We build control boxes for heating and ventilation plant, and their relays and controllers run on 12 V AC.
We need an encapsulated mains transformer with screw terminals, to be screwed to the panel inside each box.

1. Input is 220 V at 50 or 60 Hz. Output is 12 V AC, within 10%, at 0.25 A continuously. With no load the output must stay below 17 V, or our relay coils run hot.
2. It must carry full load without a break in still air of 60 °C.
3. It must be a safety isolating transformer to IEC 61558-2-6, for equipment without an earth, and pass 4,000 V between input and output.
4. Our installers fit one 5 x 20 mm fuse in the mains lead. Tell us its rating. A dead short on the output must open it, whether the transformer is cold or hot.
5. It mounts flat on existing panels, by two M3 screws on 51 mm centres.
6. The free space is 65 mm along the line of the screws, 52 mm across it and 38 mm high, terminals included. Mass may be 250 g at most.
7. Wires up to 2.5 mm² arrive along the panel, square to the line of the screws, all from one side. The screwdriver comes from the front and is preset to 0.4 N m. No finger may touch live metal, even with a terminal fully open.
8. Mains and output terminals must be told apart at a glance.
9. We need 50,000 a year. This is a cheap product, and price decides the order.
10. The maker is a small-transformer works. Its winding machines are the bottleneck and can't stand waiting for handwork. There is no money to tool special terminals.

# The design

**Twelve volts from a hot coil**

The load is only 3 VA, but the output has to stay between 10.8 and 13.2 V loaded and below 17 V unloaded. In 60 °C air the copper's resistance is well up, so voltage drop sizes this transformer before heat does.

I start from a standard EI 42 core: tongue 14 mm, windows 7 x 21 mm, outline 42 x 35 mm. A stack of 28 sheets of 0.5 mm makes 14 mm. With 0.96 of that as iron, the tongue has 14 x 14 x 0.96 = 188 mm². At 3,800 turns the flux density is 220 / (4.44 x 50 x 3,800 x 0.000188) = 1.39 T, about as far as I want to push this steel. At 60 Hz it is lower.

The secondary has 260 turns, so the unloaded output is 220 x 260 / 3,800 = 15.1 V. The mean turn is about 78 mm long. In 0.08 mm wire the primary then has about 1,020 ohm cold, and in 0.315 mm wire the secondary has 4.5 ohm. With the coils at 85 °C both rise by a quarter. Seen from the output they total 11.6 ohm, and 0.25 A drops 2.9 V. That leaves about 12.1 V, slightly less with the magnetising current. With the coils at 20 °C it is 12.7 V.

Would a thinner stack be cheaper? At 10 mm, the same flux density needs 1.4 times the turns in the same room. Resistance goes up 1.96 times for the turns and down a tenth for the shorter turn, so the drop becomes 5.1 V. Even wound for the full 17 V unloaded, it gives only about 10.5 V loaded and hot. A 20 mm stack would hold the voltage better, but it adds 6 mm to a height of 34.2 mm and misses the 38 mm limit. So 14 mm stays.

Current density is 0.02 / 0.0050 = 4.0 A/mm² in the primary and 0.25 / 0.078 = 3.2 A/mm² in the secondary. Hot copper loses about 0.9 W, and 122 g of M400-50A steel at up to 4 W/kg about 0.5 W, so 1.4 W in all.

**Keeping the two circuits apart**

I could wind the secondary over the primary. That couples better, but the insulation between them has to be built up with margins at both edges while the winder waits. A bobbin with two sections side by side has its insulation moulded in. I take that one and accept more leakage.

The divider is 2.5 mm thick at mid-height, thins to 2.3 mm at its top and bottom, and stands at least 0.6 mm above the copper. The sealed path over it is 0.6 + 2.3 + 0.6 = 3.5 mm. A taping head on the winder closes each coil with 0.2 mm of polyester tape.

The core could still spoil this, because its outer legs pass both coils 1 mm from the tape and would bridge the divider. A 0.125 mm polyester film across the three flanges on each side stops that. It reaches at least 3.75 mm past each face of the stack.

The bobbin is PA6-GF30 V0, moulded with two slides that form the bore and the end faces. The bore is 14.5 mm at its middle and opens to 14.7 mm at the mouths. Four tinned phosphor bronze pins, 0.8 mm thick, press into posts below the core. The mains pins are at the rear and the output pins at the front.

Both kinds of lamination are stamped from strip 42 mm wide. The E pieces enter the bobbin from alternate ends and the I pieces close them. This simple die throws the windows away, a fifth of the strip. A die that turned the windows into I pieces would save that steel, at a higher tool cost.

**A box that is filled upside down**

A steel frame with an open core would be cheap, but bare iron on a metal panel wants an earth, and there is none. So the core goes into a plastic case full of epoxy. A lid would be one more moulding to make and seal. I leave the base open, turn the case over and let the resin close it, 0.5 mm short of the rim. That puts at least 2.8 mm of resin over the live metal at the base.

The case is PBT-GF30 V0 with 0.9 mm walls. Its body is 44.8 x 38.2 mm with a shoulder at 26.5 mm. The core rests against the inside of that shoulder, with 0.28 mm to the side walls at the tightest place. A smaller hood above takes the top of the bobbin. A raised panel on the hood carries the rating.

A core put in backwards would swap the places of the mains and output pins. A lug on the bobbin and a rib in the hood prevent it: a reversed core stops about 6 mm proud, which nobody can overlook.

Two ears carry the fixing slots, 3.2 x 4.2 mm, on 51 mm centres. Two gussets stiffen each ear, far enough apart for an M3 pan head. Everything in the case lies along the mould's pull, so a two-plate mould without slides makes it. Plain walls have 0.5° of draft, and the grained hood has 2°.

**Terminals on a ledge**

With no money for special terminals, I buy complete blocks on a 5 mm grid and set them on a hollow ledge at the rear, 7 mm high. The output block has two places. A two-place mains block would leave only 1 mm between the line and neutral clamps, so I take three places with the middle one empty and get 6 mm. The different widths also tell the blocks apart. Between mains and output clamps there are 26 mm.

Each block is bedded in 0.15 mm of epoxy paste. Keys on the ledge enter the block's tail slots and carry the clamps. At 0.4 N m the smaller bed, 9.8 x 8.2 mm less its slots, sees about 400 x 6.4 / 966 = 2.7 N/mm² at its corners, with no help counted from keys or tails. The paste also keeps the potting resin out of the clamps.

**Order of work**

Pins go into the bobbin first, then both coils, their tape and the two films. The E and I pieces follow. Meanwhile the blocks are pressed into wet paste on the upright case. Once that has set, the case is turned over and the core lowered in. Four insulated links are soldered from pins to terminal tails, with the output pair glued along the left wall, away from the primary. Then the case is filled under vacuum and cured level.

**The fuse**

Full load draws about 20 mA, so I specify T32 mA. Such a fuse needs 2.1 times its rating, 67 mA, to open reliably. A short draws about 111 mA cold. With the coils at 125 °C, resistance alone allows 79 mA, and leakage and the fuse's own resistance take some off.

**Check against the brief**

- Output: met by calculation, 12.1 V hot, 12.7 V cold and 15.1 V unloaded.
- Full load in 60 °C air: to be tested. I estimate a rise of 25 K.
- IEC 61558-2-6: missed, because a lasting overload can overheat the insulation.
- 4,000 V: to be tested. There is no earth and no exposed core. The sealed paths rely on resin without voids.
- Dead short: T32 mA. Cold, 111 mA is well over the 67 mA needed. Hot, it isn't shown: what leakage and the fuse take off the 79 mA must be worked out before release. The coils also heat up while the fuse melts, so its opening is to be tested. So is the switch-on surge.
- Fixing: met, two M3 slots on 51 mm centres.
- Space: met, 57.6 x 47.1 x 34.2 mm in 65 x 52 x 38 mm.
- Mass: met, about 215 g of the 250 g allowed.
- Wires: met. All four clamps face the rear, square to the line of the screws. Each clamp opens 2.7 mm, and a solid 2.5 mm² wire is 1.8 mm thick.
- Screwdriver torque: the bond is to be tested. The terminal screws face the front, as asked.
- Finger safety: to be tested. A fully open screw head still lies 1.1 mm down its tower.
- Telling terminals apart: not yet met. Three places against two set the blocks apart, but both are green and nothing says which is mains. The case needs PRI and SEC marks beside them.
- Volume and labour: no handwork falls on the winder, and the terminals are bought. The line's output is to be tested.
- Price: not costed. Parts, tools and labour must be priced before an order can be decided.

The weak spot is a lasting overload too small to open the fuse. At 1.5 times the fuse's rating the transformer loses about 7 W, and I estimate at least 150 °C in 60 °C air. There is no thermal cut-out inside, to keep the price down, and that puts the user at risk of a shock. Before release the mains circuit needs one that still leaves a dead short to the fuse, and a type test must confirm that the insulation then survives. Its opening temperature and its place have to be worked out by trial. It must stay shut with the coils at 85 °C and open before the insulation suffers. Yet a dead short puts 220 x 0.079 = 17 W into hot coils with 27 g of copper, which can warm them by 1.6 K a second while the fuse melts, so the cut-out could open first. The model still lacks this cut-out. A failed unit is replaced whole.

design.py (build123d, millimetres) builds the pieces and their assembly, and ends with product, the parts list, where each made piece names the folder of its shop programs. Its other words: bodies: what moves as one, the first standing still; joins: how the copies of a body hold; joints: a tree, each at 0 in the pose drawn; stops: copies that meet at the end of a range; order: each copy with the way it comes from, and how far; show: about six seconds of the product at work; stands: false if it is held, hung or bolted down; mounted: what a wall, door or bench holds; in_place: wound, tied or threaded where it sits; yearly: how many are made in a year; spec: the ratings, loads, sizes and flows of such a product; tools: tool points with their payload; harnesses: wires and cables with their ends, holds and runs, cut to length.

FILE: design.py
"""Encapsulated safety transformer, 220 V to 12 V, 3 VA, with screw terminals; the installer fuses it at T32 mA."""
from math import pi

from build123d import *


UP = (Align.CENTER, Align.CENTER, Align.MIN)
DRAFT = 0.5

# Case, with plain walls; the grain on its shoulder and hood is drawn smooth
WALL, INSIDE_R, INSIDE_BEVEL = 0.9, 0.2, 0.4
BODY_W, BODY_D, BODY_H, BODY_BEVEL, BODY_EDGE = 44.8, 38.2, 26.5, 1, 0.5
HOOD_W, HOOD_D, HOOD_H, HOOD_R, HOOD_EDGE, HOOD_DRAFT = 32.5, 30.5, 7, 1.5, 0.9, 2
PANEL_W, PANEL_D, PANEL_H = 26, 24, 0.2
BEAD_X, BEAD_L, BEAD_R, BEAD_H = 11.3, 21, 2.8, 0.5
LEDGE_W, LEDGE_END, LEDGE_H, CORNER_R = 50, 28, 7, 0.4
CHEEK_Y, CHEEK_H, CHEEK_R = 15, 18.4, 1.5
EAR_SPAN, EAR_ROOT, EAR_TIP, EAR_T = 57.6, 13.4, 10.6, 1.8
GUSSET_T, GUSSET_H = 1, 7.5
FIX_CENTRES, FIX_W, FIX_L = 51, 3.2, 4.2  # slots for M3 screws
RIB_T, RIB_Y = 0.8, 11.3  # a rib in the hood stops the bobbin's lug if the core is put in reversed
RESIN_Z = 0.5  # the resin stops short of the rim
SLIT = 0.1
TOP = BODY_H + HOOD_H
HEIGHT = TOP + PANEL_H + BEAD_H

# EI 42 core, interleaved, seated on the case's shoulder
LEG, SHEET, SHEETS = 7, 0.5, 28
TONGUE, WINDOW, CORE_W, CORE_D = 2 * LEG, 3 * LEG, 6 * LEG, 5 * LEG
STACK = SHEETS * SHEET
CORE_Z = BODY_H - WALL - STACK
SHEET_PLACES = [Location((0, 0, CORE_Z + n * SHEET), (0, 0, 180 * (n % 2))) for n in range(SHEETS)]

# Two-section EI 42 bobbin, mains pins at the rear and output pins at the front
BORE, TUBE, TUBE_R = TONGUE + 0.5, 16.4, 1
BOBBIN_L, FLANGE_W, FLANGE_H, FLANGE_R = WINDOW - 0.4, 27.2, 26.8, 2
FLANGE_T, DIVIDER_T = 1, 2.5  # over 3.2 of sealed creepage from primary to secondary
LUG_W, LUG_L, LUG_H = 3, 2.5, 1.2
POSTS, POST_PITCH, POST_W, POST_L, POST_H, POST_Z = 5, 5, 2.4, 3.4, 3.4, 6.3
SLOT_W, SLOT_H = 1.2, 4.8
PIN_D, PIN_L, PIN_POINT, PIN_ROW = 0.8, 5, 0.15, 12.5
PIN_HOLE, PIN_SEAT = PIN_D - 0.01, 2.3  # the pins' knurl bites into the posts; it is drawn plain
COIL_Z = CORE_Z + BORE / 2  # the bobbin hangs on the stack while the resin sets
PIN_POSTS = {"line": (2, 1), "neutral": (0, 1), "output a": (-2, -1), "output b": (-1, -1)}
PIN_SPOTS = {net: Vector(post * POST_PITCH, row * PIN_ROW, POST_Z + PIN_SEAT - PIN_L) for net, (post, row) in PIN_POSTS.items()}

# Windings for under 1.4 T, giving 15 V unloaded and 12 V at 0.25 A in air of 60 C
MAINS_VOLTS, MAINS_AMPS, OUTPUT_VOLTS, OUTPUT_AMPS, HZ = 220, 0.02, 12, 0.25, 50
PRIMARY_TURNS, PRIMARY_WIRE = 3800, 0.08
SECONDARY_TURNS, SECONDARY_WIRE = 260, 0.315
BUILD, TAPE = 4.6, 0.2
COIL_L = (BOBBIN_L - DIVIDER_T) / 2 - FLANGE_T
COIL_Y = (DIVIDER_T + COIL_L) / 2

# A film liner in each window keeps the core's outer leg from bridging the divider
LINER_T, LINER_H = 0.125, STACK + 8
LINER_PLACES = [Location((side * (FLANGE_W + LINER_T) / 2, 0, COIL_Z)) for side in (1, -1)]

# Heights of the solder joints and of each coil's start and finish, and the coil ends' free lengths
LINK_Z, WRAP_Z, KNEE_Z = 4.1, 5, 6.2
START_Z, FINISH_Z, START_L, FINISH_L = 9.6, 6.8, 5.4, 2.9

# The output links are glued along the left wall, clear of the primary and the core
LINK_X, DAB_YS = -20.6, (-1, 10)

# Screw terminal blocks, IEC 60999 clamps on a 5 mm grid; the mains block's middle place is empty
PITCH, MAINS_X, OUTPUT_X = 5, 17.5, -20
MAINS_PLACES, OUTPUT_PLACES = 3, 2
BLOCK_D, BLOCK_H, BLOCK_END, BLOCK_BEVEL = 8.8, 8, 0.6, 0.6
TOWER_D, TOWER_H, TOWER_BORE, TOWER_TAPER, WEB_T = 5.2, 4.5, 3.9, 3, 1.6
POCKET_W, FLOOR_T, TAIL_SLOT = 4.2, 1.2, 1.2
CLAMP_W, CLAMP_D, CLAMP_H = 4, 4.4, 6
WAY_W, WAY_H, WAY_Z = 2.8, 2.8, 2.6  # the wire's way through the clamp
TAIL_D, TAIL_L, TAIL_HOLE = 1, 3.8, 1.3
SCREW_D, SCREW_PITCH, SCREW_L, SCREW_TURNS = 2.5, 0.45, 4.7, 6  # M2.5
SHUT = -720  # the screws stand two turns open; fully open, their heads are still out of a finger's reach
OPEN = SHUT + 360 * SCREW_TURNS
HEAD_D, HEAD_H, DRIVE_W, DRIVE_H, DRIVE_ANGLE = 3.7, 1.4, 0.6, 0.7, -25

# Each block is bedded in epoxy on the ledge, over keys that enter its tail slots and carry its clamps
BED_T, BED_D, BED_END = 0.15, 8.2, 0.1
KEY_W, KEY_L, KEY_Y = 1, 3, 2.4
BLOCK_Y, BLOCK_Z = (BODY_D + BLOCK_D) / 2, LEDGE_H + BED_T
MAINS_SEAT, OUTPUT_SEAT = Vector(MAINS_X, BLOCK_Y, BLOCK_Z), Vector(OUTPUT_X, BLOCK_Y, BLOCK_Z)
MAINS_SPOTS = [MAINS_SEAT + (x, 0, 0) for x in (PITCH, -PITCH)]
OUTPUT_SPOTS = [OUTPUT_SEAT + (x, 0, 0) for x in (-PITCH / 2, PITCH / 2)]
POLE_SPOTS = MAINS_SPOTS + OUTPUT_SPOTS


def case_form(inset):
    """Body, hood, bead, cheeks and ledge: their outside, or the room one wall further in."""
    bead_axis = Axis((BEAD_X, 0, HEIGHT - BEAD_R), (0, 1, 0))
    with BuildPart() as form:
        with BuildSketch() as body:
            Rectangle(BODY_W - 2 * inset, BODY_D - 2 * inset)
            chamfer(body.vertices(), INSIDE_BEVEL if inset else BODY_BEVEL)
        extrude(amount=BODY_H - inset, taper=DRAFT)
        fillet(form.edges().group_by(Axis.Z)[-1], INSIDE_R if inset else BODY_EDGE)
        with BuildSketch(Plane.XY.offset(BODY_H - inset)):
            RectangleRounded(HOOD_W - 2 * inset, HOOD_D - 2 * inset, HOOD_R - inset)
        extrude(amount=HOOD_H, taper=HOOD_DRAFT)
        fillet(form.edges().group_by(Axis.Z)[-1], INSIDE_R if inset else HOOD_EDGE)
        with BuildSketch(Plane(bead_axis.position)):
            SlotOverall(BEAD_L - 2 * inset, 2 * (BEAD_R - inset), rotation=90)
            split(bisect_by=Plane.YZ)
        revolve(axis=bead_axis)
        with BuildSketch() as cheeks:
            with Locations((0, (CHEEK_Y + BODY_D / 2) / 2)):
                Rectangle(LEDGE_W - 2 * inset, BODY_D / 2 - CHEEK_Y - 2 * inset)
            fillet(cheeks.vertices().group_by(Axis.Y)[0], CHEEK_R - inset)
        extrude(amount=CHEEK_H - inset, taper=DRAFT)
        with BuildSketch() as ledge:
            with Locations((0, LEDGE_END - inset)):
                Rectangle(LEDGE_W - 2 * inset, LEDGE_END - BODY_D / 2 + WALL, align=(Align.CENTER, Align.MAX))
            fillet(ledge.vertices().group_by(Axis.Y)[-1], CORNER_R)
        extrude(amount=LEDGE_H - inset, taper=DRAFT)
    return form.part


def case_room():
    """The inside of the case, with the rib at the hood's rear wall."""
    with BuildPart() as room:
        add(case_form(WALL))
        with BuildSketch(Plane((0, RIB_Y, BODY_H - WALL))):
            Rectangle(RIB_T, HOOD_D / 2 - RIB_Y, align=(Align.CENTER, Align.MIN))
        extrude(amount=HOOD_H, taper=-DRAFT, mode=Mode.SUBTRACT)
    return room.part


def make_case():
    outside, room = case_form(0), case_room()
    root, tip = BODY_W / 2 - WALL / 2, EAR_SPAN / 2
    with BuildPart() as case:
        # Tapered ears, each slotted between two sloping gussets
        with BuildSketch() as ear:
            Polygon((root, -EAR_ROOT / 2), (tip, -EAR_TIP / 2), (tip, EAR_TIP / 2), (root, EAR_ROOT / 2), align=None)
            fillet(ear.vertices().group_by(Axis.X)[-1], CORNER_R)
        extrude(amount=GUSSET_H, taper=DRAFT)
        with BuildSketch(Plane.XZ):
            Polygon((tip, EAR_T), (tip, GUSSET_H), (root, GUSSET_H), align=None)
        extrude(amount=EAR_ROOT, both=True, mode=Mode.SUBTRACT)
        with BuildSketch(Plane.XY.offset(EAR_T)):
            wide, narrow = EAR_ROOT / 2 - GUSSET_T, EAR_TIP / 2 - GUSSET_T
            Polygon((root, -wide), (tip, -narrow), (tip, narrow), (root, wide), align=None)
        extrude(amount=GUSSET_H, taper=-DRAFT, mode=Mode.SUBTRACT)
        with BuildSketch(Plane((FIX_CENTRES / 2, 0, 0))):
            SlotOverall(FIX_L, FIX_W)
        extrude(amount=EAR_T, mode=Mode.SUBTRACT)
        mirror(about=Plane.YZ)
        add(outside)
        # Rating panel
        with Locations((0, 0, TOP)):
            Box(PANEL_W, PANEL_D, PANEL_H, align=UP)
        add(room, mode=Mode.SUBTRACT)
        # A hole for each terminal's tail, and a key for its slot
        with Locations(*POLE_SPOTS):
            Hole(TAIL_HOLE / 2, BED_T + WALL)
            with Locations((0, KEY_Y, -BED_T)):
                Box(KEY_W, KEY_L, BED_T + FLOOR_T, align=UP)
    return case.part


def make_e_lamination():
    with BuildPart() as lamination:
        with BuildSketch():
            with Locations((0, -LEG / 2)):
                Rectangle(CORE_W, WINDOW + LEG)
            with GridLocations(TONGUE + LEG, 0, 2, 1):
                Rectangle(LEG, WINDOW, mode=Mode.SUBTRACT)
        extrude(amount=SHEET)
    return lamination.part


def make_i_lamination():
    with BuildPart() as lamination:
        Box(CORE_W, LEG, SHEET, align=UP)
    return lamination.part


def slab(width, length, height, radius):
    """A tube or flange blank with round corners, drafted both ways from the middle."""
    with BuildPart() as blank:
        with BuildSketch():
            Rectangle(width, length)
        extrude(amount=height / 2, taper=DRAFT)
        fillet(blank.edges().filter_by(Axis.Y).group_by(Axis.Z)[-1], radius)
        mirror(about=Plane.XY)
    return blank.part


def pin_holes():
    with BuildPart() as holes:
        with Locations(*[(spot.X, spot.Y, POST_Z - COIL_Z) for spot in PIN_SPOTS.values()]):
            Cylinder(PIN_HOLE / 2, PIN_SEAT, align=UP)
    return holes.part


def make_bobbin():
    with BuildPart() as bobbin:
        add(slab(TUBE, BOBBIN_L, TUBE, TUBE_R))
        add(slab(FLANGE_W, DIVIDER_T, FLANGE_H, FLANGE_R))
        # End flanges, flat on the outside
        with GridLocations(0, BOBBIN_L, 1, 2):
            add(slab(FLANGE_W, 2 * FLANGE_T, FLANGE_H, FLANGE_R))
        Box(CORE_W, BOBBIN_L, CORE_W, mode=Mode.INTERSECT)
        # Bore, widening from the middle
        with BuildSketch(Plane.XZ):
            Rectangle(BORE, BORE)
        extrude(amount=BOBBIN_L / 2, both=True, taper=-DRAFT, mode=Mode.SUBTRACT)
        # Keying lug on the output flange
        with Locations((0, -(BOBBIN_L + LUG_L) / 2, (FLANGE_H - LUG_H) / 2)):
            Box(LUG_W, LUG_L, LUG_H)
        # Cored pin posts, with slots for the coil ends between them
        with Locations((0, 0, POST_Z - COIL_Z)):
            with GridLocations(POST_PITCH, BOBBIN_L + POST_L, POSTS, 2):
                Box(POST_W, POST_L, POST_H, align=UP)
        add(pin_holes(), mode=Mode.SUBTRACT)
        with BuildSketch(Plane.XY.offset(-FLANGE_H / 2)):
            with GridLocations(POST_PITCH, BOBBIN_L - FLANGE_T, POSTS - 1, 2):
                Rectangle(SLOT_W, 2 * FLANGE_T)
        extrude(amount=SLOT_H, taper=DRAFT, mode=Mode.SUBTRACT)
    return bobbin.part


def make_bobbin_pin():
    with BuildPart() as pin:
        Cylinder(PIN_D / 2, PIN_L, align=UP)
        chamfer(pin.edges().filter_by(GeomType.CIRCLE), PIN_POINT)
    return pin.part


def layer(start, end):
    """What is wound on one section, between two heights above the tube."""
    with BuildPart() as ring:
        with BuildSketch(Plane.XZ):
            RectangleRounded(TUBE + 2 * end, TUBE + 2 * end, TUBE_R + end)
            RectangleRounded(TUBE + 2 * start, TUBE + 2 * start, TUBE_R + start, mode=Mode.SUBTRACT)
        extrude(amount=COIL_L / 2, both=True)
    return ring.part


def make_primary_winding():
    return layer(0, BUILD)


def make_secondary_winding():
    return layer(0, BUILD)


def make_coil_wrap():
    return layer(BUILD, BUILD + TAPE)


def make_window_liner():
    with BuildPart() as liner:
        Box(LINER_T, BOBBIN_L, LINER_H)
    return liner.part


def make_terminal_housing(places):
    length = places * PITCH + 2 * BLOCK_END
    with BuildPart() as housing:
        Box(length, BLOCK_D, BLOCK_H, align=UP)
        chamfer(housing.edges().filter_by(Axis.Z).group_by(Axis.Y)[-1], BLOCK_BEVEL)
        # Screw towers, tied by a web
        for place in GridLocations(PITCH, 0, places, 1).locations:
            with BuildSketch(Plane(place).offset(BLOCK_H)):
                Circle(TOWER_D / 2)
            extrude(amount=TOWER_H, taper=TOWER_TAPER)
        with BuildSketch(Plane.XY.offset(BLOCK_H)):
            Rectangle(length, WEB_T)
        extrude(amount=TOWER_H, taper=TOWER_TAPER)
        # Clamp pockets and tail slots, open to the wires' side
        with GridLocations(PITCH, 0, places, 1):
            with Locations((0, (BLOCK_D - CLAMP_D) / 2, FLOOR_T)):
                Box(POCKET_W, BLOCK_D, CLAMP_H, align=UP, mode=Mode.SUBTRACT)
            with Locations((0, (BLOCK_D - TAIL_SLOT) / 2, 0)):
                Box(TAIL_SLOT, BLOCK_D, FLOOR_T, align=UP, mode=Mode.SUBTRACT)
            with Locations((0, 0, FLOOR_T)):
                Cylinder(TOWER_BORE / 2, BLOCK_H + TOWER_H, align=UP, mode=Mode.SUBTRACT)
    return housing.part


def make_terminal_clamp():
    with BuildPart() as clamp:
        with Locations((0, 0, FLOOR_T)):
            Box(CLAMP_W, CLAMP_D, CLAMP_H, align=UP)
        with Locations((0, 0, -TAIL_L)):
            Cylinder(TAIL_D / 2, TAIL_L + FLOOR_T, align=UP)
        with Locations((0, 0, WAY_Z)):
            Box(WAY_W, CLAMP_D, WAY_H, align=UP, mode=Mode.SUBTRACT)
            Cylinder(SCREW_D / 2, CLAMP_H, align=UP, mode=Mode.SUBTRACT)
    return clamp.part


def make_terminal_screw():
    with BuildPart() as screw:
        Cylinder(SCREW_D / 2, SCREW_L, align=UP)
        with Locations((0, 0, SCREW_L)):
            Cylinder(HEAD_D / 2, HEAD_H, align=UP)
        rims = screw.edges().filter_by(GeomType.CIRCLE).sort_by(Axis.Z)
        chamfer([rims[0], rims[-1]], SCREW_PITCH / 2)
        with Locations((0, 0, SCREW_L + HEAD_H - DRIVE_H)):
            Box(2 * HEAD_D, DRIVE_W, DRIVE_H, align=UP, mode=Mode.SUBTRACT)
    return screw.part


def make_block_bed(places):
    with BuildPart() as bed:
        with Locations((0, 0, -BED_T)):
            Box(places * PITCH - 2 * BED_END, BED_D, BED_T, align=UP)
        # The paste fills the slots and holes round the tails, and keeps the potting out of the clamps
        with GridLocations((places - 1) * PITCH, 0, 2, 1):
            with Locations((0, (BED_D - TAIL_SLOT) / 4, 0)):
                Box(TAIL_SLOT, (BED_D + TAIL_SLOT) / 2, FLOOR_T, align=UP)
            with Locations((0, 0, -BED_T - WALL)):
                Cylinder(TAIL_HOLE / 2, WALL, align=UP)
            with Locations((0, KEY_Y, -BED_T)):
                Box(KEY_W, KEY_L, BED_T + FLOOR_T, align=UP, mode=Mode.SUBTRACT)
            Hole(TAIL_D / 2)
    return bed.part


def make_potting():
    # The resin also closes round the wires, whose room isn't cut out of it
    with BuildPart() as potting:
        add(case_room())
        split(bisect_by=Plane.XY.offset(RESIN_Z))
        with BuildSketch(Plane.XY.offset(CORE_Z)):
            Rectangle(CORE_W, CORE_D)
            with GridLocations(TONGUE + LEG, 0, 2, 1):
                Rectangle(LEG, WINDOW, mode=Mode.SUBTRACT)
        extrude(amount=STACK, mode=Mode.SUBTRACT)
        with Locations((0, 0, COIL_Z)):
            add(make_bobbin() + pin_holes(), mode=Mode.SUBTRACT)
            with GridLocations(0, 2 * COIL_Y, 1, 2):
                add(layer(-TAPE, BUILD + TAPE), mode=Mode.SUBTRACT)
        with Locations(*LINER_PLACES):
            add(make_window_liner(), mode=Mode.SUBTRACT)
        # The slit under the tongue and the room of the liners' adhesive are drawn empty
        with Locations((0, 0, CORE_Z)):
            Box(TONGUE, BOBBIN_L, 2 * SLIT, mode=Mode.SUBTRACT)
        with Locations((0, 0, COIL_Z)), GridLocations(FLANGE_W, 0, 2, 1):
            Box(2 * SLIT, BOBBIN_L, LINER_H, mode=Mode.SUBTRACT)
        with Locations(*PIN_SPOTS.values()):
            add(make_bobbin_pin(), mode=Mode.SUBTRACT)
        with Locations(*POLE_SPOTS):
            Hole(TAIL_D / 2, TAIL_L)
    return potting.part


if __name__ == "__main__":
    e_lamination, i_lamination, pin, wrap = make_e_lamination(), make_i_lamination(), make_bobbin_pin(), make_coil_wrap()
    clamp, screw, liner = make_terminal_clamp(), make_terminal_screw(), make_window_liner()
    screw_seat = Location((0, 0, WAY_Z - SHUT / 360 * SCREW_PITCH), (0, 0, DRIVE_ANGLE))
    assembly = Compound(children=[
        Location() * make_case(),  # Case-1
        Location((0, 0, COIL_Z)) * make_bobbin(),  # Bobbin-1
        *[Location(spot) * pin for spot in PIN_SPOTS.values()],  # Bobbin pin
        Location((0, COIL_Y, COIL_Z)) * make_primary_winding(),  # Primary winding-1
        Location((0, -COIL_Y, COIL_Z)) * make_secondary_winding(),  # Secondary winding-1
        *[Location((0, y, COIL_Z)) * wrap for y in (COIL_Y, -COIL_Y)],  # Coil wrap
        *[place * liner for place in LINER_PLACES],  # Window liner
        *[place * e_lamination for place in SHEET_PLACES],  # E lamination
        *[place * Location((0, (WINDOW + LEG) / 2, 0)) * i_lamination for place in SHEET_PLACES],  # I lamination
        Location(MAINS_SEAT) * make_terminal_housing(MAINS_PLACES),  # Mains terminal housing-1
        *[Location(spot) * clamp for spot in MAINS_SPOTS],  # Mains terminal clamp
        *[Location(spot) * screw_seat * screw for spot in MAINS_SPOTS],  # Mains terminal screw
        Location(OUTPUT_SEAT) * make_terminal_housing(OUTPUT_PLACES),  # Output terminal housing-1
        *[Location(spot) * clamp for spot in OUTPUT_SPOTS],  # Output terminal clamp
        *[Location(spot) * screw_seat * screw for spot in OUTPUT_SPOTS],  # Output terminal screw
        Location(MAINS_SEAT) * make_block_bed(MAINS_PLACES),  # Mains block bed-1
        Location(OUTPUT_SEAT) * make_block_bed(OUTPUT_PLACES),  # Output block bed-1
        Location() * make_potting(),  # Potting-1
    ])

BLOCKS = {"Mains": "terminal block with screw towers, 2 poles in 3 places, pcb 10.00 mm, 2.5 mm2, 300 V, 10 A",
          "Output": "terminal block with screw towers, 2 poles, pcb 5.00 mm, 2.5 mm2, 300 V, 10 A"}
COILS = {"Mains": ("Primary winding-1", PRIMARY_WIRE, "line", "neutral"),
         "Output": ("Secondary winding-1", SECONDARY_WIRE, "output a", "output b")}
AMPS = {"Mains": MAINS_AMPS, "Output": OUTPUT_AMPS}
POLES = [("line", "Mains", 1), ("neutral", "Mains", 2), ("output a", "Output", 1), ("output b", "Output", 2)]
PINS = {net: f"Bobbin pin-{n}" for n, net in enumerate(PIN_SPOTS, 1)}
CLAMPS = [f"{side} terminal clamp-{n}" for net, side, n in POLES]
LINERS = ["Window liner-1", "Window liner-2"]
# Colour of each link, and its height on the left wall if it runs there
LINKS = {"line": ("brown", None), "neutral": ("blue", None), "output a": ("red", 5.6), "output b": ("red", LINK_Z)}


def sheets(kind, first=1, step=1):
    return [f"{kind} lamination-{n}" for n in range(first, SHEETS + 1, step)]


def block_pieces(side):
    unit, thread = {"bought": BLOCKS[side]}, {"d": SCREW_D, "pitch": SCREW_PITCH}
    return {
        f"{side} terminal housing": {**unit, "material": "pa66", "finish": "#72c64b plastic", "grams": 0.7},
        f"{side} terminal clamp": {**unit, "material": "brass, tinned", "finish": "tin", "grams": 0.6, "threads": [
            {**thread, "male": False, "from": [0, 0, WAY_Z + WAY_H], "to": [0, 0, FLOOR_T + CLAMP_H]}]},
        f"{side} terminal screw": {**unit, "material": "zinc steel", "finish": "zinc steel", "grams": 0.3, "threads": [
            {**thread, "male": True, "from": [0, 0, 0], "to": [0, 0, SCREW_L]}]}}


def soldered(copy, centre, diameter, toward):
    out = (toward - centre).normalized()
    return {"on": copy, "by": "solder", "at": centre + out * diameter / 2, "out": out}


def on_pin(net, height):
    return Vector(PIN_SPOTS[net].X, PIN_SPOTS[net].Y, height)


def coil_ends(side):
    # A coil's start and finish, through the slots to their pins; the enamel is drawn as a jacket
    winding, wire, start, finish = COILS[side]
    ends, runs, wires = {}, [], []
    for name, net, height, length in (("start", start, START_Z, START_L), ("finish", finish, FINISH_Z, FINISH_L)):
        pin, row = on_pin(net, WRAP_Z), PIN_POSTS[net][1]
        coil = Vector(pin.X - row * POST_PITCH / 2, row * (COIL_Y + COIL_L / 2), height)
        knee = Vector(coil.X, row * (BOBBIN_L + FLANGE_T) / 2, KNEE_Z)
        ends[name] = {"on": winding, "by": "lead", "at": coil, "out": (knee - coil).normalized()}
        ends[f"{name} pin"] = soldered(PINS[net], pin, PIN_D, knee)
        runs.append([name, length, f"{name} pin"])
        wires.append([net, f"{name}.1", f"{name} pin.1", f"{pi * wire ** 2 / 4:.4f} mm2 orange enamelled", AMPS[side]])
    return {"name": f"{side} coil ends", "after": winding, "ends": ends, "runs": runs, "wires": wires}


def link(net, side, clamp, spot):
    """The insulated wire from a bobbin pin to a terminal's tail."""
    colour, height = LINKS[net]
    dabs = {f"dab {n}": Vector(LINK_X, y, height) for n, y in enumerate(DAB_YS, 1) if height}
    way = [on_pin(net, LINK_Z), *dabs.values(), Vector(spot.X, spot.Y, LINK_Z)]
    return {"name": f"Link {net}", "after": "@wound core",
            "ends": {"pin": soldered(PINS[net], way[0], PIN_D, way[1]), "tail": soldered(clamp, way[-1], TAIL_D, way[-2])},
            "holds": {name: {"by": "glue", "on": "Case-1", "at": at, "along": [0, 1, 0]} for name, at in dabs.items()},
            "runs": [{"via": ["pin", 0, *[word for name in dabs for word in (name, 0)], "tail"], "dressed": True}],
            "wires": [[net, "pin.1", "tail.1", f"AWG24 {colour} XLPE 300 V", AMPS[side]]]}


product = {
    "name": "Encapsulated transformer 220 V / 12 V, 3 VA",
    "yearly": 50000,
    "pieces": {
        "Case": {"folder": "case", "material": "PBT-GF30 V0", "finish": "#2b2d32 plastic"},
        "Bobbin": {"folder": "bobbin", "material": "PA6-GF30 V0", "finish": "#e8e2d0 plastic"},
        "Bobbin pin": {"folder": "bobbin_pin", "material": "phosphor bronze", "finish": "tin"},
        "Primary winding": {"folder": "primary_winding", "material": "copper winding", "finish": "copper"},
        "Secondary winding": {"folder": "secondary_winding", "material": "copper winding", "finish": "copper"},
        "Coil wrap": {"folder": "coil_wrap", "material": "insulation winding", "finish": "yellow plastic"},
        "Window liner": {"folder": "window_liner", "material": "polyester film", "finish": "white plastic"},
        "E lamination": {"folder": "e_lamination", "material": "electrical steel M400-50A", "finish": "steel"},
        "I lamination": {"folder": "i_lamination", "material": "electrical steel M400-50A", "finish": "steel"},
        "Potting": {"folder": "potting", "material": "cast epoxy", "finish": "black plastic"},
        "Mains block bed": {"folder": "mains_block_bed", "material": "cast epoxy", "finish": "black plastic"},
        "Output block bed": {"folder": "output_block_bed", "material": "cast epoxy", "finish": "black plastic"},
        **block_pieces("Mains"), **block_pieces("Output")},
    "bodies": {"case": ["Case-1"], **{f"{net} screw": [f"{side} terminal screw-{n}"] for net, side, n in POLES}},
    "joins": [
        *[[pin, "Bobbin-1", "press"] for pin in PINS.values()],
        ["Primary winding-1", "Bobbin-1", "linked"], ["Secondary winding-1", "Bobbin-1", "linked"],
        ["Coil wrap-1", "Primary winding-1", "glue"], ["Coil wrap-2", "Secondary winding-1", "glue"],
        *[[liner, "Bobbin-1", "glue"] for liner in LINERS],
        *[[f"{side} block bed-1", copy, "glue"] for side in BLOCKS for copy in ("Case-1", f"{side} terminal housing-1")],
        *[[f"{side} block bed-1", clamp, "glue"] for (net, side, n), clamp in zip(POLES, CLAMPS)],
        *[["Potting-1", copy, "glue"] for copy in ["Case-1", "Bobbin-1", "Coil wrap-1", "Coil wrap-2", *LINERS,
                                                  *PINS.values(), *CLAMPS, *sheets("E"), *sheets("I")]]],
    # From shut on the clamp's floor to clear of the wire's way; thread friction keeps the setting
    "joints": [{"name": net, "type": "screw", "on": "case", "moves": f"{net} screw", "at": spot + (0, 0, WAY_Z + WAY_H),
                "axis": [0, 0, 1], "pitch": SCREW_PITCH, "range": [SHUT, OPEN]}
               for (net, side, n), spot in zip(POLES, POLE_SPOTS)],
    "stops": [{"joint": net, "at": SHUT, "between": [f"{side} terminal screw-{n}", f"{side} terminal clamp-{n}"]}
              for net, side, n in POLES],
    "order": [
        {"group": "wound core", "steps": [
            {"put": ["Bobbin-1"]},
            {"put": list(PINS.values()), "from": [0, 0, -1], "travel": 8},
            {"put": ["Primary winding-1"], "in_place": "wound"},
            {"put": ["Secondary winding-1"], "in_place": "wound"},
            {"put": ["Coil wrap-1", "Coil wrap-2"], "in_place": "wound"},
            *[{"put": [liner], "from": [side, 0, 0], "travel": 8} for liner, side in zip(LINERS, (1, -1))],
            {"put": sheets("E", 1, 2), "from": [0, -1, 0], "travel": 35},
            {"put": sheets("E", 2, 2), "from": [0, 1, 0], "travel": 35},
            {"put": sheets("I", 1, 2), "from": [0, 1, 0], "travel": 15},
            {"put": sheets("I", 2, 2), "from": [0, -1, 0], "travel": 15}]},
        # The blocks are pressed into the wet paste on the upright case, which is turned open side up once that has set
        {"put": ["Case-1"]},
        {"put": [f"{side} block bed-1" for side in BLOCKS], "in_place": "poured"},
        *[{"put": [f"{side} terminal {part}" for part in ("housing-1", "clamp-1", "clamp-2", "screw-1", "screw-2")],
           "from": [0, 0, 1], "travel": 35} for side in BLOCKS],
        {"put": ["@wound core"], "from": [0, 0, -1], "travel": 40},
        {"put": ["Potting-1"], "in_place": "poured"}],
    "harnesses": [*[coil_ends(side) for side in COILS],
                  *[link(net, side, clamp, spot) for (net, side, n), clamp, spot in zip(POLES, CLAMPS, POLE_SPOTS)]],
    "show": [{"move": {net: angle for net, side, n in POLES if side == block}, "seconds": 1.5}
             for block in BLOCKS for angle in (OPEN, SHUT)],
    "stands": False, "mounted": ["Case-1"],
    "spec": {"volts": MAINS_VOLTS, "amps": MAINS_AMPS, "hz": HZ, "watts": OUTPUT_VOLTS * OUTPUT_AMPS, "watts_lost": 1.4,
             "cooling": "AN", "ip": 20, "grams": 215, "size": [EAR_SPAN, BODY_D / 2 + LEDGE_END, HEIGHT],
             "mates": [["Case-1", f"holes {FIX_CENTRES}"], ["E lamination-1", f"EI core {CORE_W}"], ["Bobbin-1", f"EI bobbin {CORE_W}"]],
             "swap": {"pull": [0, 0, 1], "grip": "Case-1", "live": False, "tools": True},
             "loads": [{"joint": net, "newton_metres": 0.4} for net, side, n in POLES]},
}
